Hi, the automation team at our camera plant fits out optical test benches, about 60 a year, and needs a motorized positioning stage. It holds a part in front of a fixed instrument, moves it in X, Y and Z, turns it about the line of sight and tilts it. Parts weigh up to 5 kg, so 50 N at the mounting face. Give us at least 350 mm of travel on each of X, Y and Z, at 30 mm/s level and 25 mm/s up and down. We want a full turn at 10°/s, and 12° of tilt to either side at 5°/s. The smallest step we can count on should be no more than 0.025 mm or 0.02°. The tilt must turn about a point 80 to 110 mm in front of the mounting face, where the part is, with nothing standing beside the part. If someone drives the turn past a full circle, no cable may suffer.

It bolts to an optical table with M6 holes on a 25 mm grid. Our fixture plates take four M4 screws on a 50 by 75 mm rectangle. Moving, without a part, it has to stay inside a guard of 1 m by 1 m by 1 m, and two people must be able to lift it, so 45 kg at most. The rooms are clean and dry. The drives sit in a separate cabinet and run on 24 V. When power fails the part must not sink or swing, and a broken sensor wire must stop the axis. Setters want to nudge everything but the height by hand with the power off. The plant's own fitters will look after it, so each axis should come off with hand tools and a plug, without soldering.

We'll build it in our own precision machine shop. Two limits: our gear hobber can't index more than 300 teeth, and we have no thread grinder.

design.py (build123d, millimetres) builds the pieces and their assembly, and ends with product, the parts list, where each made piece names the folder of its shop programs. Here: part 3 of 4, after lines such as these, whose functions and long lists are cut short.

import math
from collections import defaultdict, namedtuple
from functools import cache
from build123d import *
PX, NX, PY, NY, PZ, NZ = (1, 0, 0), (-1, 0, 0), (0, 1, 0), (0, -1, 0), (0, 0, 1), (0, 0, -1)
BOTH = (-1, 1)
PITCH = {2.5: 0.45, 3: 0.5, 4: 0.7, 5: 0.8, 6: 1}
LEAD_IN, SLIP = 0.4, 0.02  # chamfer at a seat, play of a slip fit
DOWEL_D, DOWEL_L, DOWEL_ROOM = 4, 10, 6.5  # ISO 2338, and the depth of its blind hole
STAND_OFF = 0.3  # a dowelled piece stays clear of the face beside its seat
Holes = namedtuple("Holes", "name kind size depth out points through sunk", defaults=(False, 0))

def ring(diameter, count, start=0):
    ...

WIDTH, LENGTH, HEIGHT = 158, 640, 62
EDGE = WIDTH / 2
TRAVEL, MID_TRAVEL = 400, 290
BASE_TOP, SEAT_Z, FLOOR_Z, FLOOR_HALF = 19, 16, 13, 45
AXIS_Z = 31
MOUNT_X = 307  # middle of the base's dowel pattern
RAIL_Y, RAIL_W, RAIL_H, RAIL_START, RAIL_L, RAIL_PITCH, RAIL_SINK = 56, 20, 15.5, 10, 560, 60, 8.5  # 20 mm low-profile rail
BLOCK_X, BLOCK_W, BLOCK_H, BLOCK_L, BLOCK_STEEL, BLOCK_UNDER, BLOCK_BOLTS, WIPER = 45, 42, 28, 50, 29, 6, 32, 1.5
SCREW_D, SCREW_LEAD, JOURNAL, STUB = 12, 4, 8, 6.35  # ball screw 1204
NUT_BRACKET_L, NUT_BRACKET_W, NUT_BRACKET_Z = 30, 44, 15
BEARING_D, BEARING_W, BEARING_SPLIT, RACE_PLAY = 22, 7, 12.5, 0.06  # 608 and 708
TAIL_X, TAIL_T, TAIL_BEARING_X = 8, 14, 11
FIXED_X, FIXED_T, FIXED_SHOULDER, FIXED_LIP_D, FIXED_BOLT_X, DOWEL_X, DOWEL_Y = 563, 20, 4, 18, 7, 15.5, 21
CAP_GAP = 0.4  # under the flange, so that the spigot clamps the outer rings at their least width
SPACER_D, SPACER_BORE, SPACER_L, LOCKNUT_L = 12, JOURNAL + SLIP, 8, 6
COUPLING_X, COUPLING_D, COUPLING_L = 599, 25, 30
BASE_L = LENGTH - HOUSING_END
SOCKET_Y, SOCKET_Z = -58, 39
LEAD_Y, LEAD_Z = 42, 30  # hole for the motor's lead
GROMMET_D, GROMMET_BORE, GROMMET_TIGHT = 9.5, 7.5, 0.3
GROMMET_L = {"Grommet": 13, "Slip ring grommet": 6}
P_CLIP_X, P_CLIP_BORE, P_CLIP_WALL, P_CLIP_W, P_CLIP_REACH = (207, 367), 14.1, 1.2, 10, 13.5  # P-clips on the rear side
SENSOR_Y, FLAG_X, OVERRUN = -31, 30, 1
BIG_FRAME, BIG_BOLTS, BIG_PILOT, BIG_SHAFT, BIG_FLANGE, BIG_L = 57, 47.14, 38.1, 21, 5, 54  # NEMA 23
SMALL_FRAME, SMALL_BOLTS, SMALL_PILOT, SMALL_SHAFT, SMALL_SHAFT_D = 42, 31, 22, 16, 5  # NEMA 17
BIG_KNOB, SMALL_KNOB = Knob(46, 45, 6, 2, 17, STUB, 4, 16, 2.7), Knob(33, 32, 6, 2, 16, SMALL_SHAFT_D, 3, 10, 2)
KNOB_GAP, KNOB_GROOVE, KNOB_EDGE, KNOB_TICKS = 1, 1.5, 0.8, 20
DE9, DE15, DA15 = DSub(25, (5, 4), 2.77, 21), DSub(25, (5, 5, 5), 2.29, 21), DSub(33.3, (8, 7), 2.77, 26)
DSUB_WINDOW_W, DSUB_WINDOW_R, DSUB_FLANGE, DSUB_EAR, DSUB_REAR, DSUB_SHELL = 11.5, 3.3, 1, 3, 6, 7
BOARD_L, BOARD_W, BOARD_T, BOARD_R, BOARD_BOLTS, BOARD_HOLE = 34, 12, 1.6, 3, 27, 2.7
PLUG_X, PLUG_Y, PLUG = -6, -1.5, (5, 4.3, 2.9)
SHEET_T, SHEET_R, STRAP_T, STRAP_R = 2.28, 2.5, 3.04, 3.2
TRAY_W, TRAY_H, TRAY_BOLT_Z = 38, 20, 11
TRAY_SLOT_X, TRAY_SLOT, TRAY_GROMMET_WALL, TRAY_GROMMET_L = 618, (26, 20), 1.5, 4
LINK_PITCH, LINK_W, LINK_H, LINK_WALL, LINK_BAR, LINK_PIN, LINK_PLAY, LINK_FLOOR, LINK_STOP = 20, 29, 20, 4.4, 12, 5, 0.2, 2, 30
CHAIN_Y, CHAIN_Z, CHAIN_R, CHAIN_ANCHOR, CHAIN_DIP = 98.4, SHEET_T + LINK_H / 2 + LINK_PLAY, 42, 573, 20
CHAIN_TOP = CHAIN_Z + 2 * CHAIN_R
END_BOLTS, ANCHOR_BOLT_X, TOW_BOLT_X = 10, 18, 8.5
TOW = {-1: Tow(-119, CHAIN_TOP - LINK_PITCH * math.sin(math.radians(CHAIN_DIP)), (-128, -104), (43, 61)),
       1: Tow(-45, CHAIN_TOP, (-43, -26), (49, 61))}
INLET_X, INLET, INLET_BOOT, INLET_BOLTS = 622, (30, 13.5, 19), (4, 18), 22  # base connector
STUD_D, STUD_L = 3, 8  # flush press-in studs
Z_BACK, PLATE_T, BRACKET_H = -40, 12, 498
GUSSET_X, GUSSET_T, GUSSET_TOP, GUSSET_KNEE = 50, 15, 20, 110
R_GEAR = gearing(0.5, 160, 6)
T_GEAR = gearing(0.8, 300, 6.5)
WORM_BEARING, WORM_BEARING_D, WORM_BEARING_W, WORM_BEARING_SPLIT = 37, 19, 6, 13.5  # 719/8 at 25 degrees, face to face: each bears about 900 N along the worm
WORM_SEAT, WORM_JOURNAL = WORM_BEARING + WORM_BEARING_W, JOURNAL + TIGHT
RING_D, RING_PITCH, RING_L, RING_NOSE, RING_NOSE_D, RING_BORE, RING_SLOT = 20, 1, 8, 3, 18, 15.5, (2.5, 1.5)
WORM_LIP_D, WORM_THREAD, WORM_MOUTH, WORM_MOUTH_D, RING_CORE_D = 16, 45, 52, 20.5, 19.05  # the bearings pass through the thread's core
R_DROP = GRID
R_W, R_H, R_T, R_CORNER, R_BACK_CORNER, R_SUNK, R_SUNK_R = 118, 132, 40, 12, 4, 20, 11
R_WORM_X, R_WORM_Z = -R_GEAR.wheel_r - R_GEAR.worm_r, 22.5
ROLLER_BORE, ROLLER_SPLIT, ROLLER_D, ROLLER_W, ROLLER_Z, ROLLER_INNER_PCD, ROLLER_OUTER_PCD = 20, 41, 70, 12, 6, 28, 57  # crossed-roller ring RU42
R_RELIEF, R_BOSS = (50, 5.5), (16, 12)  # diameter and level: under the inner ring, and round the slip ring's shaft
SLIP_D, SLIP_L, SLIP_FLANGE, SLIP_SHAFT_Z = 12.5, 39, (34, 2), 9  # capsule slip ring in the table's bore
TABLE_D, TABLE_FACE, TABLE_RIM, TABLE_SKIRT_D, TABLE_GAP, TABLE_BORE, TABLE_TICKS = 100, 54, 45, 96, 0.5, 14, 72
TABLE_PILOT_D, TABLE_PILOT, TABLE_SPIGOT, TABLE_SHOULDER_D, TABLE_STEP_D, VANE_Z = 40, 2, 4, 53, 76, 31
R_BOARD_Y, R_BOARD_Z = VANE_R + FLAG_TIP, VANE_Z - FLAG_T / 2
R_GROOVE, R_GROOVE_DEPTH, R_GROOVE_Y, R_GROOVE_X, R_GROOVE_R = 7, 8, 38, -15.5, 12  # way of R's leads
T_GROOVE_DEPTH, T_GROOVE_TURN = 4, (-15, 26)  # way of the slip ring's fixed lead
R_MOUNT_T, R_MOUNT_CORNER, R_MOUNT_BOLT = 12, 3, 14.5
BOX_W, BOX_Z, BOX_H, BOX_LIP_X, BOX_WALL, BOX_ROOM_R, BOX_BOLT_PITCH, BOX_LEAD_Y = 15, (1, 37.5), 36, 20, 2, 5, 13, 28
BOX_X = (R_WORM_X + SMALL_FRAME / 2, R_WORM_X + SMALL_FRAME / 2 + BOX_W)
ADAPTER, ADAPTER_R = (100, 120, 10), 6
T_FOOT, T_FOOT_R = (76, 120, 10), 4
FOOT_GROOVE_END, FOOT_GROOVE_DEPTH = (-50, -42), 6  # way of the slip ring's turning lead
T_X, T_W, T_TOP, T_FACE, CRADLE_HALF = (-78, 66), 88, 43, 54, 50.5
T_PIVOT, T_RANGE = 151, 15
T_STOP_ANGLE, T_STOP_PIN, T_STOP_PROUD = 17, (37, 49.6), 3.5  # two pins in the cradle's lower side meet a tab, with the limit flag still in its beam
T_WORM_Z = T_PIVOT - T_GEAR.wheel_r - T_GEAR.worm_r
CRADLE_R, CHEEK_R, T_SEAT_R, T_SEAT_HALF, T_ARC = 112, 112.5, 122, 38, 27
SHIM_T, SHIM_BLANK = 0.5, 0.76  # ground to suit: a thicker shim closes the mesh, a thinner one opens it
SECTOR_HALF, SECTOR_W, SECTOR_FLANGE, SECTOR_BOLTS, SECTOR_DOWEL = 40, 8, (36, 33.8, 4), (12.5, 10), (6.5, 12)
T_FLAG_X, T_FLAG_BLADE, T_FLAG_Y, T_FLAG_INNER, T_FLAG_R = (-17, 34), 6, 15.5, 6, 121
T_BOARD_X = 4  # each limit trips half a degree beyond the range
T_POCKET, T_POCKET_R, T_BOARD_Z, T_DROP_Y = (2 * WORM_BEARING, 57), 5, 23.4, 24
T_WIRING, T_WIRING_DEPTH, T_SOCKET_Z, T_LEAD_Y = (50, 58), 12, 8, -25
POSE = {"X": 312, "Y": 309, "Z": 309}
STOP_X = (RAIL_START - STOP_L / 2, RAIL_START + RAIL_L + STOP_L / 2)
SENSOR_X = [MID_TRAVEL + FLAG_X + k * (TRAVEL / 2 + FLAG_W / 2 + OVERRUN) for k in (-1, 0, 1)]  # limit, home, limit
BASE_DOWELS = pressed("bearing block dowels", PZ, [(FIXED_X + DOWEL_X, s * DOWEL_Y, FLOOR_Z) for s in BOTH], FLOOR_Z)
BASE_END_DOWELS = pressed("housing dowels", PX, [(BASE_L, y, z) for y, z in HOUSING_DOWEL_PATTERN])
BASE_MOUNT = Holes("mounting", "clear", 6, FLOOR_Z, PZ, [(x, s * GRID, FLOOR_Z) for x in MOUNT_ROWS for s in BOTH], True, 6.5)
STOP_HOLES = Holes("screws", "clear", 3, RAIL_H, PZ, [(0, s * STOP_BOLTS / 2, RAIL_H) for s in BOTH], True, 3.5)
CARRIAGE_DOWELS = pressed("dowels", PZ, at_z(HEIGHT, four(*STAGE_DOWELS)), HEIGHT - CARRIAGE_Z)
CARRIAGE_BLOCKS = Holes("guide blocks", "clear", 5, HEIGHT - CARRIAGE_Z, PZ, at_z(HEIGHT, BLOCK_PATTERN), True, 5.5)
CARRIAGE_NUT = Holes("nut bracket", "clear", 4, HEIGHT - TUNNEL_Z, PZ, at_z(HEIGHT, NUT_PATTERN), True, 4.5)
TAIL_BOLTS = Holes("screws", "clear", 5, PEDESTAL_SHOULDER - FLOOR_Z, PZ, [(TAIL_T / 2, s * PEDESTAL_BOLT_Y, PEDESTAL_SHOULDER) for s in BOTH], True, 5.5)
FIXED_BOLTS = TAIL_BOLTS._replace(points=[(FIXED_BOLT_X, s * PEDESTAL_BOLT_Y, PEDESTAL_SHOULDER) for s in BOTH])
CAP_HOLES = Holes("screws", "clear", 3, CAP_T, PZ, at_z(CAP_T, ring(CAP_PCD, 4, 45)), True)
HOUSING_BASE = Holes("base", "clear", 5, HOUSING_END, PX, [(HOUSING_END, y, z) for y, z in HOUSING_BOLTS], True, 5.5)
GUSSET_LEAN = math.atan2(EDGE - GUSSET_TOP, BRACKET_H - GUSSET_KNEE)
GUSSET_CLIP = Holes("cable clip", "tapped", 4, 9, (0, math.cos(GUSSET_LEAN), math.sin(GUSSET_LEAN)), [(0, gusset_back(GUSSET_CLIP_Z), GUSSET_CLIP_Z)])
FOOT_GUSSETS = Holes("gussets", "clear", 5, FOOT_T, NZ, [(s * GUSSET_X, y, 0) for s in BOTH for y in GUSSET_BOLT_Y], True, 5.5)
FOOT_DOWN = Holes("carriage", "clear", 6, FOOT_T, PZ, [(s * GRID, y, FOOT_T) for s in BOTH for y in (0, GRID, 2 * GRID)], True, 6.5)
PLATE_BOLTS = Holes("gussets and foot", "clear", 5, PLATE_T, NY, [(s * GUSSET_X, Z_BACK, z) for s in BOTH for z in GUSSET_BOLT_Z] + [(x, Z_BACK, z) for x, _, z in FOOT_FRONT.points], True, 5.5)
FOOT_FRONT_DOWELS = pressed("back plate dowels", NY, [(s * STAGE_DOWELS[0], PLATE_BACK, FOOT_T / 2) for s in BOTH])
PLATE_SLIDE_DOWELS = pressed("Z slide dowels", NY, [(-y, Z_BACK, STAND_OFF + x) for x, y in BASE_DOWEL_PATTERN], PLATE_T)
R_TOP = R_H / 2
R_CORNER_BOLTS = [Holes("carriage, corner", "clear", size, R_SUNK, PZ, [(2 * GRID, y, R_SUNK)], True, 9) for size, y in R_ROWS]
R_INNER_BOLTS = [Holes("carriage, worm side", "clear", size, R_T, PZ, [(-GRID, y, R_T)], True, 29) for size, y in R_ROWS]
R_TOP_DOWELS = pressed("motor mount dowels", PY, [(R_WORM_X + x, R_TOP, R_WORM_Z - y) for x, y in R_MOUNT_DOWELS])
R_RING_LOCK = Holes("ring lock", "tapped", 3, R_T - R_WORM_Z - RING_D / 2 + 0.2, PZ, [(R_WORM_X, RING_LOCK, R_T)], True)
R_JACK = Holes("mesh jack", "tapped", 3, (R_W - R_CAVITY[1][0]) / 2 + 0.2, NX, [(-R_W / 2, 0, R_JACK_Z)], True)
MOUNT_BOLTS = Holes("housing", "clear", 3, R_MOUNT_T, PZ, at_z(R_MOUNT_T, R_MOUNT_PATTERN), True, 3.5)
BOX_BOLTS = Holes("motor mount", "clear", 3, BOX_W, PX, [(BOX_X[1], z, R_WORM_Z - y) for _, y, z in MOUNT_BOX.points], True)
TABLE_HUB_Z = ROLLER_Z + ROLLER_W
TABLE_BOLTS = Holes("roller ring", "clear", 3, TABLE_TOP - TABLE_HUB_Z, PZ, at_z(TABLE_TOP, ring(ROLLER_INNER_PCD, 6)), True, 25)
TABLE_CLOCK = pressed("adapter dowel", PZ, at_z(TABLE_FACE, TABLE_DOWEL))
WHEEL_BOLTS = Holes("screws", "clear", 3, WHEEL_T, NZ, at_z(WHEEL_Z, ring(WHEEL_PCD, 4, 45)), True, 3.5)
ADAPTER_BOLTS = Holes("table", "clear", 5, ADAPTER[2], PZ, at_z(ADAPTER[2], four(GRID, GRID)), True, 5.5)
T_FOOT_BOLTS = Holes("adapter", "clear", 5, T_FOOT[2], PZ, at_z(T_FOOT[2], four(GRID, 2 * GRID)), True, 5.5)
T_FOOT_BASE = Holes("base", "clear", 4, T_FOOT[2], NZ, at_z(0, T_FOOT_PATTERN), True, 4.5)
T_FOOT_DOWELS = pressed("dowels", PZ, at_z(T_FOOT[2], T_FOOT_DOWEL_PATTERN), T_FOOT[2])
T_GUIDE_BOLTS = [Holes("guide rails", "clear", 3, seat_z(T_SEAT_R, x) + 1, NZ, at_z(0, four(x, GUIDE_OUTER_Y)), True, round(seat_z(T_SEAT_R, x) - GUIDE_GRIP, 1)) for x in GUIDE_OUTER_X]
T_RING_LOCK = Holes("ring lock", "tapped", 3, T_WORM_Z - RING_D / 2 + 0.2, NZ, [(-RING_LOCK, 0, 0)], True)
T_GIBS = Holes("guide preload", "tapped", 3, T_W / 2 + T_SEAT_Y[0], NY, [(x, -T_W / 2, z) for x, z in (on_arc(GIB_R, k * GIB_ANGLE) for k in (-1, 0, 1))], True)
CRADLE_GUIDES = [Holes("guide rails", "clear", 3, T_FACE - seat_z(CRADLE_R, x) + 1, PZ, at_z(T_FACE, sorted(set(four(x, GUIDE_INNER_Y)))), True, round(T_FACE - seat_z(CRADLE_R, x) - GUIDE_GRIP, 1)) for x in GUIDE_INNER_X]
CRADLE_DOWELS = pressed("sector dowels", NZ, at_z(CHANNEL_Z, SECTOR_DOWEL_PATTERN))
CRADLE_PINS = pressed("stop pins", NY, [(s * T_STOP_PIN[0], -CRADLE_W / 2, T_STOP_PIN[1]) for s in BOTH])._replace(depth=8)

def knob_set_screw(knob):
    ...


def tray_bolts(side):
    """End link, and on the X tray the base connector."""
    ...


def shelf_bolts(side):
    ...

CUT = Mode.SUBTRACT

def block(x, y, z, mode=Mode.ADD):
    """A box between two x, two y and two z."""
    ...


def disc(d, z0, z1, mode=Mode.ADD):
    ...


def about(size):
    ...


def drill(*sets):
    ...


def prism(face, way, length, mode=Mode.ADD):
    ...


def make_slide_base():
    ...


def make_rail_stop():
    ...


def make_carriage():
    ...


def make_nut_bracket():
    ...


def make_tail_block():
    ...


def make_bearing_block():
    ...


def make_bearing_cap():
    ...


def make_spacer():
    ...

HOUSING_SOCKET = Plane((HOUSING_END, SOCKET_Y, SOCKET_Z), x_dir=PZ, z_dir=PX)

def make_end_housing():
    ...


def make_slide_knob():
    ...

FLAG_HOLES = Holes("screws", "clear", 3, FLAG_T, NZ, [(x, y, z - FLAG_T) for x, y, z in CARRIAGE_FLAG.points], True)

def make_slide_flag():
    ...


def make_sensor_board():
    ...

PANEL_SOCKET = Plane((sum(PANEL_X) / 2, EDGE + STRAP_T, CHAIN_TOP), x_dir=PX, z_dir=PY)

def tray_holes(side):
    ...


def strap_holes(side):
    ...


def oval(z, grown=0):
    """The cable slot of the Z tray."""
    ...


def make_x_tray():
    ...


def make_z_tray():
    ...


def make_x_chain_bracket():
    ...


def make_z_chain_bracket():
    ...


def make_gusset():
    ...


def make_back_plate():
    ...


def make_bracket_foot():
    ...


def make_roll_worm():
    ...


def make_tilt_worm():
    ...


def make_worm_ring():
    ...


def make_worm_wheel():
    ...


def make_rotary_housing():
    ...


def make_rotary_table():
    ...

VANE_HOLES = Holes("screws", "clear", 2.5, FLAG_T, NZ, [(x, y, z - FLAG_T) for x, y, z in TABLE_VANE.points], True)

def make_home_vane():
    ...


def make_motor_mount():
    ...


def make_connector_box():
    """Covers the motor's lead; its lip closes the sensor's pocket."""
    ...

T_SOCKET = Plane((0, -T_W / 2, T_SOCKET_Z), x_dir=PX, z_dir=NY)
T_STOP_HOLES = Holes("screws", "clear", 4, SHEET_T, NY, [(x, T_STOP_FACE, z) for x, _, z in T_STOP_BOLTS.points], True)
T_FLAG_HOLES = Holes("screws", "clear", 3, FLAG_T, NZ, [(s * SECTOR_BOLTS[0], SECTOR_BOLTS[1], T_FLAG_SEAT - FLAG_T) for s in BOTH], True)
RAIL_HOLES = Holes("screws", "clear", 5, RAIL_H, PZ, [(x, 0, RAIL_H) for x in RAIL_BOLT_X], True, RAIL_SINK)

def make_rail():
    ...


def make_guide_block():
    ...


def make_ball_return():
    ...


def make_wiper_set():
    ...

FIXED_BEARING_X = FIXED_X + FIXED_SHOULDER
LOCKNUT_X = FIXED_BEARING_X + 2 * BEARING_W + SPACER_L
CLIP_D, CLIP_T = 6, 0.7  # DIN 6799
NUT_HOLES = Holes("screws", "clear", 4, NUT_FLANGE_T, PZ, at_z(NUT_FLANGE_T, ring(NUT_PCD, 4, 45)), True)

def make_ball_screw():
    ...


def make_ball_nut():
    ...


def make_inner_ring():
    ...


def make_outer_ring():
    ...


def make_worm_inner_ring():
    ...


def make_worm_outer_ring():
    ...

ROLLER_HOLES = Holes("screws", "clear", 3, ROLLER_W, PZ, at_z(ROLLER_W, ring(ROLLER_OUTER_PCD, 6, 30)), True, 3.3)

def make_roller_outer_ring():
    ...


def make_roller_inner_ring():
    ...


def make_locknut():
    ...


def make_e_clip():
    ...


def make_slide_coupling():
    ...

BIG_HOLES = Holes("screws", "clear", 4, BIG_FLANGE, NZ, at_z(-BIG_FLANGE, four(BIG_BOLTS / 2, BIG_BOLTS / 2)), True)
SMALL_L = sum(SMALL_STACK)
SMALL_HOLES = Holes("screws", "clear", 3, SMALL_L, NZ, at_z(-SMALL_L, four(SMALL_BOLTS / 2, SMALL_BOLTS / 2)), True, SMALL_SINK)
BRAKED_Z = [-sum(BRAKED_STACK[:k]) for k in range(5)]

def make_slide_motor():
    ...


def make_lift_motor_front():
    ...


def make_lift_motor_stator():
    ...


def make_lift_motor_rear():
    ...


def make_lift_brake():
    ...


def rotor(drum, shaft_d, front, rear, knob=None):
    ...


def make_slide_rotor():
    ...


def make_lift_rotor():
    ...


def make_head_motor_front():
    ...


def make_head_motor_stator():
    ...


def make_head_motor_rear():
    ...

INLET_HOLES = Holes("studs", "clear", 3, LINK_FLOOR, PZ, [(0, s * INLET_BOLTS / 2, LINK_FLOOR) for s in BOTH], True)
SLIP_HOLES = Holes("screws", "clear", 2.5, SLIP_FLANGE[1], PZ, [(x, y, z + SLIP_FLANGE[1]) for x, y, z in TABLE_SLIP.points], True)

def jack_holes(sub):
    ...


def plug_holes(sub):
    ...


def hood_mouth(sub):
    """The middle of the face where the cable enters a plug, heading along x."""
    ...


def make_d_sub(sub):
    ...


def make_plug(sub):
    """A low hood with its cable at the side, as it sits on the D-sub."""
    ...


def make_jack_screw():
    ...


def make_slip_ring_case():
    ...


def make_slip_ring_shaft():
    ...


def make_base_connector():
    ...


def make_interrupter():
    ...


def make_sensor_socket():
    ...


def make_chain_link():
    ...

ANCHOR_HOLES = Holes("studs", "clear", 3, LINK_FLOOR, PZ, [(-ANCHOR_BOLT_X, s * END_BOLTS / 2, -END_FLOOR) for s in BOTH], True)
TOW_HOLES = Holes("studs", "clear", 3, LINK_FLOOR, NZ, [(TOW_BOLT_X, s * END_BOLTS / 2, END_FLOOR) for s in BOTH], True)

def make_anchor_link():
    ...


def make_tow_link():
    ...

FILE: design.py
@cache
def make_tray_grommet():
    with BuildPart() as part:
        prism(oval(0, GROMMET_TIGHT / 2), PZ, TRAY_GROMMET_L)
        prism(oval(0, TRAY_GROMMET_WALL), NZ, 1)
        prism(oval(-1, -TRAY_GROMMET_WALL), PZ, TRAY_GROMMET_L + 1, CUT)
    return part.part


P_CLIP_RISE = P_CLIP_BORE / 2 + P_CLIP_WALL
P_CLIP_HOLE = Holes("screw", "clear", 4, 2 * P_CLIP_WALL, PZ, [(0, 0, 2 * P_CLIP_WALL)], True)


@cache
def make_p_clip():
    """Its screw stands at the origin, and the cables pass along x."""
    with BuildPart() as part:
        block(about(P_CLIP_W), (-P_CLIP_W / 2, P_CLIP_REACH), (0, 2 * P_CLIP_WALL))
        with Locations(Plane((0, P_CLIP_REACH, P_CLIP_RISE), z_dir=PX)):
            Cylinder(P_CLIP_RISE, P_CLIP_W)
            Cylinder(P_CLIP_BORE / 2, P_CLIP_W, mode=CUT)
        drill(P_CLIP_HOLE)
    return part.part


@cache
def make_dowel(length):
    with BuildPart() as part:
        disc(DOWEL_D, 0, length)
        chamfer(part.edges().filter_by(GeomType.CIRCLE), LEAD_IN)
    return part.part


# ---- Places, bodies and order of assembly
X_FRAME = Location((0, -POSE["X"], 0), (0, 0, 90))
Y_FRAME = Location((-MOUNT_X, 0, HEIGHT))
BRACKET_FRAME = Y_FRAME * Pos(POSE["Y"], 0, HEIGHT)
Z_FRAME = BRACKET_FRAME * Plane((0, Z_BACK, STAND_OFF), x_dir=PZ, z_dir=NY).location
R_FRAME = Z_FRAME * Plane((POSE["Z"] - R_DROP, 0, HEIGHT), x_dir=NY, z_dir=PZ).location
ADAPTER_FRAME = R_FRAME * Pos(Z=TABLE_FACE)
T_FOOT_FRAME = ADAPTER_FRAME * Pos(Z=ADAPTER[2])
T_FRAME = T_FOOT_FRAME * Pos(Z=T_FOOT[2])
SLIDES = {"X": (X_FRAME, "base"), "Y": (Y_FRAME, "X carriage"), "Z": (Z_FRAME, "Y carriage")}  # frame, and the body that carries it

PLACES, BODIES = defaultdict(list), defaultdict(list, base=[])
JOINS, JOINTS, COUPLES, LOOPS, CABLES = [], [], [], [], []
MOTORS = {}
SOCKETS = {DE9: "D-sub", DE15: "Lift D-sub", DA15: "Head D-sub"}
SLIDE_SOCKET = Pos(X=BASE_L) * HOUSING_SOCKET.location
PLUGS = {"Y": (Y_FRAME * SLIDE_SOCKET, DE9, "X carriage"), "Z": (Z_FRAME * SLIDE_SOCKET, DE15, "Y carriage"),
         "head": (Z_FRAME * Pos(X=POSE["Z"]) * PANEL_SOCKET.location, DA15, "Z carriage"), "T": (T_FRAME * T_SOCKET.location, DE9, "R table")}


def point(frame, p):
    return [round(v, 4) for v in (frame * Pos(*p)).position]


def heading(frame, way):
    return [round(v, 4) for v in ((frame * Pos(*way)).position - frame.position).normalized()]


def along_x(x, z=AXIS_Z, way=PX):
    """A place on a slide's screw axis."""
    return Plane((x, 0, z), x_dir=PY, z_dir=way).location


class Group:
    """Pieces that are put together in order, in one frame."""

    def __init__(self, name, frame, body):
        self.name, self.frame, self.body, self.steps = name, frame, body, []

    def place(self, piece, place=Location(), body=None):
        PLACES[piece].append(self.frame * place)
        copy = f"{piece}-{len(PLACES[piece])}"
        BODIES[body or self.body].append(copy)
        return copy

    def step(self, copies, way=None, travel=0, **more):
        self.steps.append({"put": copies, **({"from": heading(self.frame, way), "travel": travel} if way else {}), **more})
        return copies

    def put(self, piece, place=Location(), way=None, travel=0, body=None):
        return self.step([self.place(piece, place, body)], way, travel)[0]

    def take(self, group, way=None, travel=0, **more):
        self.steps.append({"group": group.name, "steps": group.steps})
        self.step(["@" + group.name], way, travel, **more)

    def screw(self, kind, length, holes, *places, body=None):
        """A screw in each hole, of the piece at each place."""
        piece = f"{kind} screw M{holes.size}x{length}"
        seats = [Plane(Vector(p) - Vector(holes.out) * holes.sunk, z_dir=holes.out).location for p in holes.points]
        copies = [self.place(piece, place * seat, body) for place in places or [Location()] for seat in seats]
        self.step(copies, heading((places or [Location()])[0], holes.out), length + holes.sunk + 1)

    def set_screws(self, length, holes, tip):
        """A set screw in each hole, with its point tip deep."""
        seats = [Plane(Vector(p) - Vector(holes.out) * (tip - length), z_dir=holes.out).location for p in holes.points]
        self.step([self.place(f"Set screw M{holes.size}x{length}", seat) for seat in seats], holes.out, tip + 1)

    def studs(self, sheet, holes):
        back = -Vector(holes.out)
        studs = self.step([self.place("Stud", Plane(Vector(p) + back * holes.depth, z_dir=holes.out).location) for p in holes.points], back, STUD_L + 1)
        JOINS.extend([stud, sheet, "press"] for stud in studs)

    def dowels(self, host, holes, place=Location(), length=DOWEL_L, proud=DOWEL_L / 2, piece=None):
        """A dowel pressed into each hole of the host."""
        seats = [Plane(Vector(p) - Vector(holes.out) * (length - proud), z_dir=holes.out).location for p in holes.points]
        pins = self.step([self.place(piece or f"Dowel {DOWEL_D}x{length}", place * seat) for seat in seats], heading(place, holes.out), length + 1)
        JOINS.extend([pin, host, "press"] for pin in pins)

    def nuts(self, holes, place=Location()):
        self.step([self.place("Nut", place * Plane(p, z_dir=holes.out).location) for p in holes.points], heading(place, holes.out), 20)

    def grommet(self, wall, place, out, piece="Grommet"):
        grommet = self.put(piece, Plane(place, z_dir=out).location, out, GROMMET_L[piece] + 1)
        JOINS.append([grommet, wall, "press"])
        return grommet

    def bearing(self, kind, place, rotor, way, travel):
        return self.step([self.place(f"{kind} inner ring", place, rotor), self.place(f"{kind} outer ring", place)], way, travel)

    def sensor(self, name, place):
        board = Group(name, self.frame * place, self.body)
        bare = board.put("Sensor board")
        for piece, at in (("Interrupter", (0, 0, BOARD_T)), ("Sensor socket", (PLUG_X, PLUG_Y, BOARD_T))):
            JOINS.append([board.put(piece, Pos(*at), PZ, 10), bare, "solder"])
        return board

    def d_sub(self, place, sub, body=None):
        self.put(SOCKETS[sub], place, heading(place, PZ), 15, body)
        self.step([self.place("Jack screw", place * Pos(*p), body) for p in jack_holes(sub).points], heading(place, PZ), 25)

    def plug(self, place, sub, body):
        self.put(f"{SOCKETS[sub]} plug", place, heading(place, PZ), 10, body)
        self.screw("Button", 6, plug_holes(sub), place, body=body)

    def knob(self, piece, knob, motor, length, rotor):
        place = motor * Location((0, 0, -length - KNOB_GAP), (180, 0, 0))
        self.put(piece, place, heading(place, PZ), 20, rotor)
        seat = Plane((knob.flat + knob.set_length, 0, knob_set_screw(knob).points[0][2]), z_dir=PX).location
        self.put(f"Set screw M{knob.set_screw}x{knob.set_length}", place * seat, heading(place, PX), 25, rotor)


BOARD_TOP = Holes("screws", "clear", 2.5, BOARD_T, PZ, [(s * BOARD_BOLTS / 2, 0, BOARD_T) for s in BOTH], True)
BOARD_BACK = BOARD_TOP._replace(out=NZ, points=[(x, y, 0) for x, y, _ in BOARD_TOP.points])
SLIDE_MOTOR = along_x(LENGTH, way=NX)
SLIDE_BOARDS = [Pos(x, SENSOR_Y, FLOOR_Z) for x in SENSOR_X]

def slide(axis):
    """One slide without its carriage plate."""
    (frame, fixed), moving, rotor, at = SLIDES[axis], f"{axis} carriage", f"{axis} screw", POSE[axis]
    unit = Group(f"{axis} slide", frame, fixed)
    base = unit.put("Slide base")
    rails = [Pos(0, s * RAIL_Y, SEAT_Z) for s in BOTH]
    unit.step([unit.place("Rail", place) for place in rails], PZ, 20)
    unit.screw("Cap", 16, RAIL_HOLES, *rails)
    for k, place in enumerate(SLIDE_BOARDS):
        unit.take(unit.sensor(f"{axis} sensor {k + 1}", place), PZ, 30)
    unit.screw("Button", 6, BOARD_TOP, *SLIDE_BOARDS)
    for x in (at + BLOCK_X, at - BLOCK_X):
        for rail in rails:
            unit.step([unit.place(piece, rail * Pos(X=x), moving) for piece in ("Guide block", "Ball return", "Wiper set")], NX, x + BLOCK_L)
    stops = [rail * Pos(X=x) for x in STOP_X for rail in rails]
    unit.step([unit.place("Rail stop", place) for place in stops], PZ, 20)
    unit.screw("Cap", 20, STOP_HOLES, *stops)
    unit.dowels(base, BASE_DOWELS, length=16, proud=8, piece="Dowel")
    unit.dowels(base, BASE_END_DOWELS)

    spindle = Group(f"{axis} spindle", frame, fixed)
    flange = along_x(at + NUT_BRACKET_L / 2)
    screw, nut = spindle.step([spindle.place("Ball screw", along_x(0), rotor), spindle.place("Ball nut", flange, moving)])
    spindle.put("Nut bracket", Pos(X=at), NX, at + NUT_BRACKET_L, moving)
    spindle.screw("Cap", 16, NUT_HOLES, flange, body=moving)
    spindle.put("Bearing block", Pos(X=FIXED_X), PX, 55)
    for k in range(2):
        spindle.bearing("Thrust bearing", along_x(FIXED_BEARING_X + k * BEARING_W), rotor, PX, 50)
    cap = along_x(FIXED_X + FIXED_T + CAP_GAP)
    spindle.put("Bearing cap", cap, PX, 35)
    spindle.screw("Cap", 10, CAP_HOLES, cap)
    spindle.put("Spacer", along_x(LOCKNUT_X - SPACER_L), PX, 35, rotor)
    spindle.put("Locknut", along_x(LOCKNUT_X), PX, 30, rotor)
    inner, _ = spindle.bearing("Tail bearing", along_x(TAIL_BEARING_X), rotor, NX, 15)
    JOINS.append([inner, screw, "press"])
    JOINS.append([spindle.put("E-clip", along_x(TAIL_BEARING_X - CLIP_T), NY, 15, rotor), screw, "snap"])
    spindle.put("Tail block", Pos(X=TAIL_X), NX, 20)
    unit.take(spindle, PZ, 45)
    unit.screw("Cap", 35, FIXED_BOLTS, Pos(X=FIXED_X))
    unit.screw("Cap", 35, TAIL_BOLTS, Pos(X=TAIL_X))

    drive = Group(f"{axis} drive", frame, fixed)
    drive.grommet(drive.put("End housing", Pos(X=BASE_L)), (LENGTH, LEAD_Y, LEAD_Z), PX)
    drive.d_sub(SLIDE_SOCKET, DE15 if axis == "Z" else DE9)
    case = ("Lift motor stator", "Lift motor front", "Lift motor rear", "Lift brake") if axis == "Z" else ("Slide motor",)
    *stator, shaft_end = drive.step([*(drive.place(piece, SLIDE_MOTOR) for piece in case), drive.place("Lift rotor" if axis == "Z" else "Slide rotor", SLIDE_MOTOR, rotor)], PX, 25)
    drive.screw("Cap", 14, BIG_HOLES, SLIDE_MOTOR)
    clamp = drive.put("Slide coupling", Plane((COUPLING_X, 0, AXIS_Z), x_dir=NY, z_dir=PX).location * Location((0, 0, COUPLING_L), (180, 0, 0)), NX, 50, rotor)
    JOINS.extend([[clamp, shaft_end, "clamp"], [clamp, screw, "clamp"]])
    if axis != "Z":
        drive.knob("Slide knob", BIG_KNOB, SLIDE_MOTOR, BIG_L, rotor)
    unit.take(drive, PX, 60)
    unit.screw("Cap", 16, HOUSING_BASE, Pos(X=BASE_L))

    MOTORS[axis] = [stator[0], shaft_end]
    way = heading(frame, PX)
    JOINTS.append({"name": axis, "type": "slide", "on": fixed, "moves": moving, "at": point(frame, (at, RAIL_Y, SEAT_Z + RAIL_H)), "axis": way,
                   "range": [MID_TRAVEL + s * TRAVEL / 2 - at for s in BOTH]})
    JOINTS.append({"name": rotor, "type": "hinge", "on": fixed, "moves": rotor, "at": point(frame, (FIXED_BEARING_X, 0, AXIS_Z)), "axis": way})
    COUPLES.append({"follows": rotor, "drive": axis, "ratio": -360 / SCREW_LEAD, "between": [screw, nut], "unit": True})
    return unit


def fit_carriage(stage, axis):
    unit = Group(f"{axis} carriage plate", SLIDES[axis][0] * Pos(X=POSE[axis]), f"{axis} carriage")
    used = {"X": (0, 3), "Y": (1, 3), "Z": (0, 1)}[axis]
    unit.dowels(unit.put("Carriage"), CARRIAGE_DOWELS._replace(points=[CARRIAGE_DOWELS.points[k] for k in used]))
    unit.put("Slide flag", Location(), NZ, 10)
    unit.screw("Button", 6, FLAG_HOLES)
    stage.take(unit, heading(unit.frame, PZ), 45)
    stage.screw("Cap", 18, CARRIAGE_BLOCKS, unit.frame, body=unit.body)
    stage.screw("Cap", 12, CARRIAGE_NUT, unit.frame, body=unit.body)


def bracket():
    unit = Group("bracket", BRACKET_FRAME, "Y carriage")
    unit.dowels(unit.put("Bracket foot"), FOOT_FRONT_DOWELS)
    unit.step([unit.place("Gusset", Pos(X=s * GUSSET_X)) for s in BOTH], PZ, 20)
    unit.screw("Cap", 16, FOOT_GUSSETS)
    plate = unit.put("Back plate", Location(), NY, 20)
    unit.screw("Cap", 16, PLATE_BOLTS)
    unit.dowels(plate, PLATE_SLIDE_DOWELS)
    return unit


def fit_worm(unit, axis, piece, place):
    """Worm, bearings and preload ring, from the motor's side."""
    rotor, out = f"{axis} worm", heading(place, PZ)
    worm = Group(f"{axis} worm shaft", unit.frame * place, unit.body)
    copy = worm.put(piece, body=rotor)
    for z, way in ((WORM_BEARING, PZ), (-WORM_SEAT, NZ)):
        JOINS.append([worm.bearing("Worm bearing", Pos(Z=z), rotor, way, 25)[0], copy, "press"])
    unit.take(worm, out, 120)
    unit.put("Worm ring", place * Pos(Z=WORM_SEAT), out, 40)
    JOINTS.append({"name": rotor, "type": "hinge", "on": unit.body, "moves": rotor, "at": point(worm.frame, (0, 0, 0)), "axis": heading(worm.frame, PZ)})
    return copy


def fit_head_motor(unit, axis, place, reach, knob, worm, key_turn=0):
    rotor = f"{axis} worm"
    motor = Group(f"{axis} motor", unit.frame * place, unit.body)
    face = Location((0, 0, reach), (180, 0, 0))
    stator, _, _, shaft_end = motor.step([*(motor.place(f"Head motor {piece}", face) for piece in ("stator", "front", "rear")), motor.place("Head rotor", face, rotor)])
    clamp = motor.put("Worm coupling", Pos(Z=WORM_MOUTH) * Rot(Z=key_turn), NZ, 15, rotor)
    JOINS.extend([[clamp, shaft_end, "clamp"], [clamp, worm, "clamp"]])
    unit.take(motor, heading(place, PZ), 35)
    unit.screw("Cap", 50, SMALL_HOLES, place * face)
    unit.knob(knob, SMALL_KNOB, place * face, SMALL_L, rotor)
    MOTORS[axis] = [stator, shaft_end]


R_BOARD = Plane((0, R_BOARD_Y + BOARD_T, R_BOARD_Z), x_dir=PX, z_dir=NY).location
T_BOARDS = [Location((-s * T_BOARD_X, s * T_FLAG_Y, T_BOARD_Z), (0, 0, 90 + 90 * s)) for s in BOTH]


def rotary():
    unit = Group("rotary table", R_FRAME, "Z carriage")
    housing = unit.put("Rotary housing")
    unit.dowels(housing, R_TOP_DOWELS)
    grommet = unit.grommet(housing, (0, 0, R_BOSS[1]), PZ, "Slip ring grommet")
    unit.bearing("Roller", Pos(Z=ROLLER_Z), "R table", PZ, 40)
    unit.screw("Cap", 14, ROLLER_HOLES, Pos(Z=ROLLER_Z))
    worm_place = Plane((R_WORM_X, 0, R_WORM_Z), x_dir=PX, z_dir=PY).location
    worm = fit_worm(unit, "R", "Roll worm", worm_place)
    unit.set_screws(5, R_RING_LOCK, R_T - R_WORM_Z - RING_D / 2)

    table = Group("table with wheel", R_FRAME, "R table")
    table.dowels(table.put("Rotary table"), TABLE_CLOCK)
    table.put("Home vane", Location(), NZ, 20)
    table.screw("Button", 6, VANE_HOLES)
    wheel = table.put("Worm wheel", Location(), NZ, 15)
    table.screw("Cap", 10, WHEEL_BOLTS)
    unit.take(table, PZ, 30, lead=round(2 * math.pi * R_GEAR.wheel_r / math.tan(math.radians(R_GEAR.lead_angle))), at=point(R_FRAME, (0, 0, 0)))
    unit.screw("Cap", 20, TABLE_BOLTS, body="R table")
    unit.set_screws(20, R_JACK, (R_W - ROLLER_D) / 2)
    _, slip_shaft = unit.step([unit.place("Slip ring case", body="R table"), unit.place("Slip ring shaft")], PZ, 50)
    JOINS.append([slip_shaft, grommet, "press"])
    unit.screw("Button", 6, SLIP_HOLES, body="R table")

    unit.take(unit.sensor("R sensor", R_BOARD), PY, 30)
    unit.screw("Button", 6, BOARD_BACK, R_BOARD)
    mount = worm_place * Pos(Z=R_TOP)
    unit.put("Motor mount", mount, PY, 50)
    unit.screw("Cap", 16, MOUNT_BOLTS, mount)
    fit_head_motor(unit, "R", worm_place, R_TOP + R_MOUNT_T, "Roll knob", worm)
    box = Pos(Y=R_TOP)
    unit.put("Connector box", box, PX, 10)
    unit.screw("Cap", 20, BOX_BOLTS, box)
    JOINTS.append({"name": "R", "type": "hinge", "on": "Z carriage", "moves": "R table", "at": point(R_FRAME, (0, 0, TABLE_HUB_Z)), "axis": heading(R_FRAME, PZ), "range": [-180, 180]})
    COUPLES.append({"follows": "R worm", "drive": "R", "ratio": R_GEAR.teeth, "between": [worm, wheel]})
    return unit


def goniometer():
    unit = Group("goniometer", T_FRAME, "R table")
    unit.put("Tilt base")
    worm_place = Plane((0, 0, T_WORM_Z), x_dir=PZ, z_dir=NX).location
    worm = fit_worm(unit, "T", "Tilt worm", worm_place)
    unit.set_screws(10, T_RING_LOCK, T_WORM_Z - RING_D / 2)
    for k, place in enumerate(T_BOARDS):
        unit.take(unit.sensor(f"T sensor {k + 1}", place), PZ, 35)
    unit.screw("Button", 6, BOARD_TOP, *T_BOARDS)
    sides = (Location(), Rot(Z=180))
    for side in sides:
        unit.step([unit.place("Outer race", side), unit.place("Inner race", side, "T cradle")], PZ, 30)
    for holes in T_GUIDE_BOLTS:
        unit.screw("Cap", 12, holes)

    cradle = Group("cradle with sector", T_FRAME, "T cradle")
    body = cradle.put("Cradle")
    cradle.dowels(body, CRADLE_PINS, proud=T_STOP_PROUD)
    cradle.dowels(body, CRADLE_DOWELS, proud=SECTOR_FLANGE[2] + SHIM_T - 0.2)
    cradle.put("Sector shim", Location(), NZ, 12)
    sector = cradle.put("Worm sector", Location(), NZ, 12)
    cradle.step([cradle.place("Tilt flag", side) for side in sides], NZ, 15)
    cradle.screw("Cap", 10, T_FLAG_HOLES, *sides)
    unit.take(cradle, PZ, 30)
    for holes in CRADLE_GUIDES:
        unit.screw("Cap", 12, holes, body="T cradle")
    unit.set_screws(5, T_GIBS, T_W / 2 - T_SEAT_HALF)
    unit.put("Tilt stop", Location(), NY, 10)
    unit.screw("Button", 10, T_STOP_HOLES)

    fit_head_motor(unit, "T", worm_place, -T_X[0], "Tilt knob", worm, 90)
    foot = Group("foot with dowels", T_FOOT_FRAME, unit.body)
    foot.dowels(foot.put("Tilt foot"), T_FOOT_DOWELS, length=20)
    unit.take(foot, NZ, 10)
    unit.screw("Cap", 14, T_FOOT_BASE, Pos(Z=-T_FOOT[2]))
    JOINTS.append({"name": "T", "type": "hinge", "on": "R table", "moves": "T cradle", "at": point(T_FRAME, (0, 0, T_PIVOT)), "axis": heading(T_FRAME, NY), "range": [-T_RANGE, T_RANGE]})
    COUPLES.append({"follows": "T worm", "drive": "T", "ratio": T_GEAR.teeth, "between": [worm, sector]})
    return unit


# ---- Drag chains: from the last link that stays in the tray they run straight, round the loop, and straight to the carriage.
# Links that never leave the tray count with its body, and X's dipping last link with its carriage
CHAINS = {"X": (-1, 41, 22), "Z": (1, 33, 16)}  # side, links up to the crest, links that never leave the tray
CREST_X = {"X": TOW[-1].x - LINK_PITCH * math.cos(math.radians(CHAIN_DIP)), "Z": TOW[1].x}


def root(f, a, b):
    """Where f is zero, by secants from two first guesses."""
    fa, fb = f(a), f(b)
    while abs(fb) > 1e-7:
        a, fa, b = b, fb, b - fb * (b - a) / (fb - fa)
        fb = f(b)
    return b


def chain_pins(axis, move=0):
    _, count, lying = CHAINS[axis]
    still = [(CHAIN_ANCHOR - k * LINK_PITCH, CHAIN_Z) for k in range(lying + 1)]
    start, crest = still[-1], (POSE[axis] + move + CREST_X[axis], CHAIN_TOP)

    def pins(straight):
        centre = (start[0] - straight, CHAIN_Z + CHAIN_R)
        last = math.pi - math.atan2(crest[1] - centre[1], crest[0] - centre[0]) + math.asin(CHAIN_R / math.dist(centre, crest))

        def track(run):
            turn = min(max((run - straight) / CHAIN_R, 0), last)
            beyond = run - straight - turn * CHAIN_R
            return centre[0] - beyond * math.cos(turn) - CHAIN_R * math.sin(turn), centre[1] + beyond * math.sin(turn) - CHAIN_R * math.cos(turn)

        runs = [0]
        for _ in range(count - lying):
            pin = track(runs[-1])
            runs.append(root(lambda run: math.dist(track(run), pin) - LINK_PITCH, runs[-1] + LINK_PITCH, runs[-1] + LINK_PITCH + 1))
        return [track(run) for run in runs[1:]]

    guess = ((count - lying) * LINK_PITCH - math.pi * CHAIN_R - crest[0] + start[0]) / 2
    return still + pins(root(lambda straight: pins(straight)[-1][0] - crest[0], guess, guess - 2))


@cache
def chain_bends(axis, move=0):
    """The angle at each pin, from the anchor on."""
    pins = chain_pins(axis, move)
    ways = [0] + [(math.degrees(math.atan2(b[1] - a[1], a[0] - b[0])) + 90) % 360 - 90 for a, b in zip(pins, pins[1:])]
    return [b - a for a, b in zip(ways, ways[1:])]


def link_place(axis, a, b):
    (dx, dz), y = (b[0] - a[0], b[1] - a[1]), CHAINS[axis][0] * CHAIN_Y
    return Plane((a[0], y, a[1]), x_dir=(dx, 0, dz), z_dir=(dz, 0, -dx)).location


def link_body(axis, k):
    _, count, lying = CHAINS[axis]
    return SLIDES[axis][1] if k < lying else f"{axis} link {k + 1}" if k < count else f"{axis} carriage"


def fit_chain(stage, axis):
    (frame, fixed), (side, count, lying), moving = SLIDES[axis], CHAINS[axis], f"{axis} carriage"
    end = TOW[side]
    pins = chain_pins(axis) + [(POSE[axis] + end.x, end.z)] * (axis == "X")
    unit = Group(f"{axis} chain", frame, fixed)
    unit.steps = stage.steps

    tray, anchor = Group(f"{axis} tray with studs", frame, fixed), link_place(axis, *pins[:2])
    sheet = tray.put(f"{axis} tray")
    tray.studs(sheet, tray_bolts(side))
    if axis == "Z":
        JOINS.append([tray.put("Tray grommet", Location(), NZ, TRAY_GROMMET_L + 1), sheet, "press"])
    unit.take(tray, (0, side, 0), 20)
    unit.screw("Button", 10, tray_holes(side))
    unit.put("Anchor link", anchor, PZ, 25)
    unit.nuts(ANCHOR_HOLES, anchor)
    if axis == "X":
        inlet = Pos(INLET_X, side * CHAIN_Y, SHEET_T)
        unit.put("Base connector", inlet, PZ, 25)
        unit.nuts(INLET_HOLES, inlet)

    carriage = Pos(X=POSE[axis])
    arm = Group(f"{axis} bracket with end link", frame * carriage, moving)
    tow = link_place(axis, (end.x, end.z), (end.x + LINK_PITCH, end.z))
    arm.studs(arm.put(f"{axis} chain bracket"), shelf_bolts(side))
    arm.put("Tow link", tow, PZ, 25)
    arm.nuts(TOW_HOLES, tow)
    unit.take(arm, (0, side, 0), 20)
    unit.screw("Button", 10, strap_holes(side), carriage, body=moving)
    for k in range(len(pins) - 1):
        unit.step([unit.place("Chain link", link_place(axis, *pins[k:k + 2]), link_body(axis, k))], in_place="opened")
    on_pin = lambda k: {"at": point(frame, (pins[k][0], side * CHAIN_Y, pins[k][1])), "axis": heading(frame, PY)}
    for k in range(lying, count):
        bend = round(chain_bends(axis)[k], 2)
        JOINTS.append({"name": f"{axis} pin {k + 1}", "type": "hinge", "on": link_body(axis, k - 1), "moves": link_body(axis, k), **on_pin(k),
                       "range": [-bend - 0.01, LINK_STOP - bend], "limp": True})
    LOOPS.append({"between": [link_body(axis, count - 1), moving], **on_pin(count)})


BASE_CLIPS = [Y_FRAME * Plane((x, EDGE, TRAY_BOLT_Z), x_dir=NX, z_dir=PY).location for x in reversed(P_CLIP_X)]
TOP_CLIP = BRACKET_FRAME * Pos(X=-GUSSET_X) * Plane(GUSSET_CLIP.points[0], x_dir=(0, math.sin(GUSSET_LEAN), -math.cos(GUSSET_LEAN)), z_dir=GUSSET_CLIP.out).location


def stack():
    stage = Group("stage", Location(), "base")
    stage.take(slide("X"))
    fit_carriage(stage, "X")
    fit_chain(stage, "X")

    stage.take(slide("Y"), PZ, 60)
    stage.screw("Cap", 16, BASE_MOUNT._replace(points=[p for p in BASE_MOUNT.points if abs(p[0] - MOUNT_X) < EDGE]), Y_FRAME, body="X carriage")
    fit_carriage(stage, "Y")

    stage.take(bracket(), PZ, 20)
    stage.screw("Cap", 14, FOOT_DOWN, BRACKET_FRAME, body="Y carriage")
    stage.take(slide("Z"), NY, 60)
    stage.screw("Cap", 16, BASE_MOUNT, Z_FRAME, body="Y carriage")
    fit_carriage(stage, "Z")
    fit_chain(stage, "Z")

    stage.take(rotary(), NY, 60)
    for holes in R_CORNER_BOLTS + R_INNER_BOLTS:
        stage.screw("Cap", 20, holes, R_FRAME, body="Z carriage")
    stage.put("Adapter plate", ADAPTER_FRAME, NY, 10, "R table")
    stage.screw("Cap", 12, ADAPTER_BOLTS, ADAPTER_FRAME, body="R table")
    stage.take(goniometer(), NY, 20)
    stage.screw("Cap", 12, T_FOOT_BOLTS, T_FOOT_FRAME, body="R table")
    for name in ("head", "T"):
        stage.d_sub(*PLUGS[name])
    for plug in PLUGS.values():
        stage.plug(*plug)
    for place, body in zip((*BASE_CLIPS, TOP_CLIP), ("X carriage", "X carriage", "Y carriage")):
        stage.put("P-clip", place, heading(place, PZ), 10, body)
        stage.screw("Button", 10, P_CLIP_HOLE, place, body=body)
    return stage.steps


# ---- Cables
TRUNK_D, MOTOR_LEAD_D, WIRE_D = 6.5, 3.2, 0.8  # trunk: 4 x 0.34 mm2 of 1.2 in a screen, up to 8 x 0.14 mm2 of 0.9, and a 0.7 jacket
BEND = 3  # radius of a cable's bends, in diameters
LANE, LAYER, STUD_LIFT = 4.5, 3.3, 2.2  # from a chain's middle, and the rise over the nuts in its end links
LANES = {"Y": (LANE, LAYER), "Z": (LANE, -LAYER), "R": (-LANE, LAYER), "T": (-LANE, -LAYER)}  # X chain: away from the slide, and out of the loop
DROP_Y, UNDER_Z = -EDGE - 7.3, 41.7  # the trunks dive in front of the Y slide and pass under it


def via(body, frame, *stations):
    return [[body, point(frame, p), heading(frame, way)] for p, way in stations]


def bent(body, frame, d, *corners):
    """Straight from corner to corner, and round each as a cable of diameter d bends."""
    points = [Vector(p) for p in corners]
    ways = [(b - a).normalized() for a, b in zip(points, points[1:])]
    stations = [(points[0], ways[0])]
    for corner, before, after in zip(points[1:], ways, ways[1:]):
        back = BEND * d * math.tan(math.radians(before.get_angle(after)) / 2)
        stations += [(corner - before * back, before), (corner + after * back, after)]
    return via(body, frame, *stations, (points[-1], ways[-1]))


def cable(d, *parts):
    CABLES.append({"d": d, "finish": "black rubber", "through": [station for part in parts for station in part]})


def sensor_wires(body, frame, apart, *stations):
    """Supply, signal and ground, side by side."""
    for k in (-1, 0, 1):
        cable(WIRE_D, via(body, frame * Pos(Vector(apart) * k), *stations))


def through_chain(axis, lane, layer=0):
    """From the first link to the last that moves."""
    frame, (side, count, lying), pins, stations = SLIDES[axis][0], CHAINS[axis], chain_pins(axis), []
    for k in (0, *range(lying - 1, count)):
        stations += via(link_body(axis, k), frame * link_place(axis, *pins[k:k + 2]), ((LINK_PITCH / 2, -side * lane, -layer), PX))
    return stations


def wire_slide(axis):
    frame, body = SLIDES[axis]
    pins = LENGTH - DSUB_REAR
    leads = [(BIG_L - 13, 0)] if axis != "Z" else [(-BRAKED_Z[3] - 13, s * 1.7) for s in BOTH]  # Z: motor and brake
    for rear, dz in leads:
        cable(MOTOR_LEAD_D, via(body, frame, ((LENGTH + rear, 32, AXIS_Z + dz), NX), ((LENGTH + 2, LEAD_Y, LEAD_Z + dz), NX), ((BASE_L - 2, LEAD_Y, LEAD_Z + dz), NX),
                                ((BASE_L - 20, LEAD_Y - 22, 50 + dz), NY), ((BASE_L - 20, SOCKET_Y + 18, 50 + dz), NY), ((BASE_L - 2, SOCKET_Y, SOCKET_Z + 5 + dz), PX), ((pins, SOCKET_Y, SOCKET_Z + 5 + dz), PX)))
    for k, x in enumerate(SENSOR_X):
        y, z, up = 1 + 1.2 * k - FLOOR_HALF, FLOOR_Z + 1.5, SOCKET_Z - 8 + 3 * k
        sensor_wires(body, frame, (0.9, 0, 0.85), ((x + PLUG_X, SENSOR_Y + PLUG_Y - 1.5, FLOOR_Z + BOARD_T + PLUG[2] / 2), NY), ((x + PLUG_X + 8, y, z + 1), PX), ((x + 25, y, z), PX),
                     ((FIXED_X, y, z), PX), ((FIXED_X + FIXED_T + 2, y, z + 3), PX), ((BASE_L - 2, SOCKET_Y, up), PX), ((pins, SOCKET_Y, up), PX))


def at_plug(name, frame, aside=0):
    """Where a cable enters this plug, in frame."""
    place, sub, _ = PLUGS[name]
    return Vector(point(frame.inverse() * place, hood_mouth(sub) + (0, 0, aside)))


def across_y(u, v):
    """Along Y's rear side through two clips, and in a free loop up to the clip on the gusset, at (u, v) in the bundle."""
    through = lambda body, clip, *ends: via(body, clip, *[((x, P_CLIP_REACH + u, P_CLIP_RISE + v), (ends[-1] - ends[0], 0, 0)) for x in ends])
    bow = via("X carriage", Location(), ((-215 + u, 150 + v, 200), (0, 0.1, 1)))
    ends = about(P_CLIP_W)
    return through("X carriage", BASE_CLIPS[0], *ends) + through("X carriage", BASE_CLIPS[1], *ends) + bow + through("Y carriage", TOP_CLIP, *ends[::-1])


def wire_trunks():
    world, tow = Location(), TOW[-1]
    bundle = dict(zip("ZTR", ring(P_CLIP_BORE - TRUNK_D, 3)))
    for axis, (lane, layer) in LANES.items():
        x, low, high, under = CHAIN_Y + lane, CHAIN_Z + STUD_LIFT - layer, tow.z + STUD_LIFT + layer, UNDER_Z + layer
        route = [via("base", X_FRAME, ((INLET_X - INLET[0] / 2 - INLET_BOOT[0], -x, low), NX), ((CHAIN_ANCHOR + 14, -x, low), NX)), through_chain("X", lane, layer)]
        dive = [(x, tow.x + 6, high), (x, DROP_Y + layer, high), (x, DROP_Y + layer, under)]
        if axis == "Y":
            plug, turn, close = at_plug("Y", world), DROP_Y + layer + 40, HEIGHT - TRUNK_D
            cable(TRUNK_D, *route, bent("X carriage", world, TRUNK_D, *dive, (x, turn, under), (x + 30, turn, under), (x + 80, plug.Y, close), (plug.X, plug.Y, close), plug))
            continue
        u, v = bundle[axis]
        y, z = EDGE + P_CLIP_RISE + v, HEIGHT + TRAY_BOLT_Z + P_CLIP_REACH + u
        route += [bent("X carriage", world, TRUNK_D, *dive, (x, y, under), (x, y, z), (x - BEND * TRUNK_D - 2, y, z)), across_y(u, v)]
        rise = [point(Z_FRAME.inverse() * TOP_CLIP, (-run, P_CLIP_REACH + u, P_CLIP_RISE + v)) for run in (20, 80 - 3 * u)]
        if axis == "Z":
            plug = at_plug("Z", Z_FRAME)
            cable(TRUNK_D, *route, bent("Y carriage", Z_FRAME, TRUNK_D, *rise, (plug.X, plug.Y, -20), plug))
            continue
        lane = math.copysign(LANE, v)
        slot, y = TRAY_SLOT_X + 1.5, CHAIN_Y + lane
        cable(TRUNK_D, *route, bent("Y carriage", Z_FRAME, TRUNK_D, *rise, (slot, y, -40), (slot, y, CHAIN_Z), (CHAIN_ANCHOR + 14, y, CHAIN_Z)), through_chain("Z", lane),
              via("Z carriage", Z_FRAME, ((POSE["Z"] + TOW[1].x + TOW_BOLT_X, y, CHAIN_TOP), PX), (at_plug("head", Z_FRAME, lane), PX)))


def from_panel(y, z):
    """Corners from the back of the head's D-sub down to the mouth of a groove."""
    rear, drop = -EDGE - STRAP_T + DSUB_REAR, -R_W / 2 - 7
    return (rear, y, CHAIN_TOP - HEIGHT), (drop, y, CHAIN_TOP - HEIGHT), (drop, y, z)


def wire_rotary():
    (tx, ty), low, x, z = T_GROOVE_TURN, T_GROOVE_DEPTH / 2, R_GROOVE_X + 0.9, R_GROOVE_DEPTH - 2.2
    cable(MOTOR_LEAD_D, bent("Z carriage", R_FRAME, MOTOR_LEAD_D, *from_panel(R_GROOVE_Y - 1, z), (x, R_GROOVE_Y - 1, z), (x, R_TOP + 14, z),
                             (x, R_TOP + BOX_LEAD_Y, R_WORM_Z), (BOX_X[0], R_TOP + BOX_LEAD_Y, R_WORM_Z)))
    for k in (-1, 0, 1):
        x, y, z, socket = R_GROOVE_X - 2 - 0.9 * k, R_GROOVE_Y + 2 + 0.9 * k, 4.5, (PLUG_X - k, R_BOARD_Y - PLUG[2] / 2)
        cable(WIRE_D, bent("Z carriage", R_FRAME, WIRE_D, *from_panel(y, z), (x, y, z), (x, R_TOP + 3, z), (x + 3, R_TOP + 3, R_WORM_Z), (x + 3, R_BOARD_Y + 8, R_WORM_Z),
                           (socket[0], R_BOARD_Y + 3, R_WORM_Z - 1), (*socket, R_WORM_Z - 1), (*socket, R_BOARD_Z + PLUG_Y - 1.5)))
    cable(MOTOR_LEAD_D, bent("Z carriage", R_FRAME, MOTOR_LEAD_D, *from_panel(ty, low), (tx, ty, low), (tx * 0.2, ty * 0.2, low)), via("Z carriage", R_FRAME, ((0, 0, SLIP_SHAFT_Z), PZ)))
    plug, z = at_plug("T", T_FOOT_FRAME), FOOT_GROOVE_DEPTH - 1.8
    cable(MOTOR_LEAD_D, bent("R table", T_FOOT_FRAME, MOTOR_LEAD_D, (0, 0, TABLE_PILOT + SLIP_FLANGE[1] - ADAPTER[2]), (0, 0, z), (*FOOT_GROOVE_END, z), plug - (22, 0, 0), plug))


def wire_goniometer():
    back, low = -T_W / 2 + DSUB_REAR, R_GROOVE / 2
    cable(MOTOR_LEAD_D, via("R table", T_FRAME, ((T_X[0] - SMALL_L + 8, -SMALL_FRAME / 2, T_WORM_Z), (0.5, -1, 0)), ((T_X[0] - 18, T_LEAD_Y - 3, 13), (1, 0, -0.7)), ((T_X[0] + 2, T_LEAD_Y, low), PX),
                            ((-14, T_LEAD_Y + 2, low + 1), PX), ((-3, back, T_SOCKET_Z - 1), NY)))
    for s in BOTH:
        x = -s * (PLUG_X + T_BOARD_X)
        home = [((5, y, T_SOCKET_Z), NY) for y in (10, back)] if s > 0 else [((x, y, T_SOCKET_Z + 2), NY) for y in (back + 4, back)]
        sensor_wires("R table", T_FRAME, PX, ((x, s * (T_FLAG_Y - PLUG_Y + 1.5), T_BOARD_Z + BOARD_T + PLUG[2] / 2), (0, s, 0)), ((x, s * T_DROP_Y, T_BOARD_Z - 3), NZ), ((x, s * T_DROP_Y, T_WIRING_DEPTH + 1), NZ), *home)


SHOW_POSES = [dict(X=150, Y=-170, Z=90, R=-80, T=14), dict(X=20, Y=60, Z=-210, R=0, T=-14), dict(X=-120, Y=160, Z=-30, R=80, T=10), dict(X=0, Y=0, Z=0, R=0, T=0)]
SHOW_STEP, SHOW_SECONDS = 10, 0.09

def show():
    steps, last = [], SHOW_POSES[-1]
    for goal in SHOW_POSES:
        count = math.ceil(max(abs(goal[axis] - last[axis]) for axis in CHAINS) / SHOW_STEP)
        for n in range(1, count + 1):
            move = {axis: round(last[axis] + (goal[axis] - last[axis]) * n / count, 2) for axis in goal}
            for axis, (_, links, lying) in CHAINS.items():
                move |= {f"{axis} pin {k + 1}": round(chain_bends(axis, move[axis])[k] - chain_bends(axis)[k], 4) for k in range(lying, links)}
            steps.append({"move": move, "seconds": SHOW_SECONDS, "steady": True})
        last = goal
    return steps


# ---- Materials and bought parts
BLACK, RED, MOTOR_BLACK = "#2b2b2d anodised", "#c8242b anodised", "#2b2b2d paint"


def made(folder, material="aluminium 6061-T6", finish=BLACK, **more):
    return {"folder": folder, "material": material, "finish": finish, **more}


def bought(name, material, grams, finish=None, **more):
    return {"bought": name, "material": material, "grams": grams, **({"finish": finish} if finish else {}), **more}


def thread(male, d, pitch, start, end):
    return {"male": male, "d": d, "pitch": pitch, "from": list(start), "to": list(end)}


def tapped(*sets):
    return [thread(False, h.size, PITCH[h.size], p, Vector(p) - Vector(h.out) * h.depth) for h in sets for p in h.points]


def ring_thread(bore):
    room, seat = bore[:2]
    return [thread(False, RING_D, RING_PITCH, *(Vector(room.points[0]) - Vector(room.out) * step.depth for step in (room, seat)))]


def copies(piece, shape):
    return [shape.moved(place) for place in PLACES[piece]]


if __name__ == "__main__":
    ORDER = stack()
    for name in SLIDES:
        wire_slide(name)
    wire_trunks()
    wire_rotary()
    wire_goniometer()

    assembly = Compound(children=[
        *copies("Slide base", make_slide_base()),  # Slide base
        *copies("Rail", make_rail()),  # Rail
        *copies("Guide block", make_guide_block()),  # Guide block
        *copies("Ball return", make_ball_return()),  # Ball return
        *copies("Wiper set", make_wiper_set()),  # Wiper set
        *copies("Rail stop", make_rail_stop()),  # Rail stop
        *copies("Sensor board", make_sensor_board()),  # Sensor board
        *copies("Interrupter", make_interrupter()),  # Interrupter
        *copies("Sensor socket", make_sensor_socket()),  # Sensor socket
        *copies("Dowel", make_dowel(16)),  # Dowel
        *copies("Dowel 4x10", make_dowel(10)),  # Dowel 4x10
        *copies("Dowel 4x20", make_dowel(20)),  # Dowel 4x20
        *copies("Ball screw", make_ball_screw()),  # Ball screw
        *copies("Ball nut", make_ball_nut()),  # Ball nut
        *copies("Nut bracket", make_nut_bracket()),  # Nut bracket
        *copies("Bearing block", make_bearing_block()),  # Bearing block
        *copies("Thrust bearing inner ring", make_inner_ring()),  # Thrust bearing inner ring
        *copies("Thrust bearing outer ring", make_outer_ring()),  # Thrust bearing outer ring
        *copies("Bearing cap", make_bearing_cap()),  # Bearing cap
        *copies("Spacer", make_spacer()),  # Spacer
        *copies("Locknut", make_locknut()),  # Locknut
        *copies("Tail bearing inner ring", make_inner_ring()),  # Tail bearing inner ring
        *copies("Tail bearing outer ring", make_outer_ring()),  # Tail bearing outer ring
        *copies("E-clip", make_e_clip()),  # E-clip
        *copies("Tail block", make_tail_block()),  # Tail block
        *copies("End housing", make_end_housing()),  # End housing
        *copies("D-sub", make_d_sub(DE9)),  # D-sub
        *copies("Lift D-sub", make_d_sub(DE15)),  # Lift D-sub
        *copies("Head D-sub", make_d_sub(DA15)),  # Head D-sub
        *copies("D-sub plug", make_plug(DE9)),  # D-sub plug
        *copies("Lift D-sub plug", make_plug(DE15)),  # Lift D-sub plug
        *copies("Head D-sub plug", make_plug(DA15)),  # Head D-sub plug
        *copies("Jack screw", make_jack_screw()),  # Jack screw
        *copies("Slide motor", make_slide_motor()),  # Slide motor
        *copies("Slide rotor", make_slide_rotor()),  # Slide rotor
        *copies("Slide coupling", make_slide_coupling()),  # Slide coupling
        *copies("Slide knob", make_slide_knob()),  # Slide knob
        *copies("Carriage", make_carriage()),  # Carriage
        *copies("Slide flag", make_slide_flag()),  # Slide flag
        *copies("X tray", make_x_tray()),  # X tray
        *copies("X chain bracket", make_x_chain_bracket()),  # X chain bracket
        *copies("Anchor link", make_anchor_link()),  # Anchor link
        *copies("Tow link", make_tow_link()),  # Tow link
        *copies("Chain link", make_chain_link()),  # Chain link
        *copies("Base connector", make_base_connector()),  # Base connector
        *copies("Back plate", make_back_plate()),  # Back plate
        *copies("Bracket foot", make_bracket_foot()),  # Bracket foot
        *copies("Gusset", make_gusset()),  # Gusset
        *copies("Lift motor stator", make_lift_motor_stator()),  # Lift motor stator
        *copies("Lift motor front", make_lift_motor_front()),  # Lift motor front
        *copies("Lift motor rear", make_lift_motor_rear()),  # Lift motor rear
        *copies("Lift brake", make_lift_brake()),  # Lift brake
        *copies("Lift rotor", make_lift_rotor()),  # Lift rotor
        *copies("Z tray", make_z_tray()),  # Z tray
        *copies("Z chain bracket", make_z_chain_bracket()),  # Z chain bracket
        *copies("Rotary housing", make_rotary_housing()),  # Rotary housing
        *copies("Roller inner ring", make_roller_inner_ring()),  # Roller inner ring
        *copies("Roller outer ring", make_roller_outer_ring()),  # Roller outer ring
        *copies("Roll worm", make_roll_worm()),  # Roll worm
        *copies("Tilt worm", make_tilt_worm()),  # Tilt worm
        *copies("Worm bearing inner ring", make_worm_inner_ring()),  # Worm bearing inner ring
        *copies("Worm bearing outer ring", make_worm_outer_ring()),  # Worm bearing outer ring
        *copies("Worm ring", make_worm_ring()),  # Worm ring
        *copies("Rotary table", make_rotary_table()),  # Rotary table
        *copies("Home vane", make_home_vane()),  # Home vane
        *copies("Worm wheel", make_worm_wheel()),  # Worm wheel
        *copies("Slip ring case", make_slip_ring_case()),  # Slip ring case
        *copies("Slip ring shaft", make_slip_ring_shaft()),  # Slip ring shaft
        *copies("Connector box", make_connector_box()),  # Connector box
        *copies("Motor mount", make_motor_mount()),  # Motor mount
        *copies("Head motor stator", make_head_motor_stator()),  # Head motor stator
        *copies("Head motor front", make_head_motor_front()),  # Head motor front
        *copies("Head motor rear", make_head_motor_rear()),  # Head motor rear
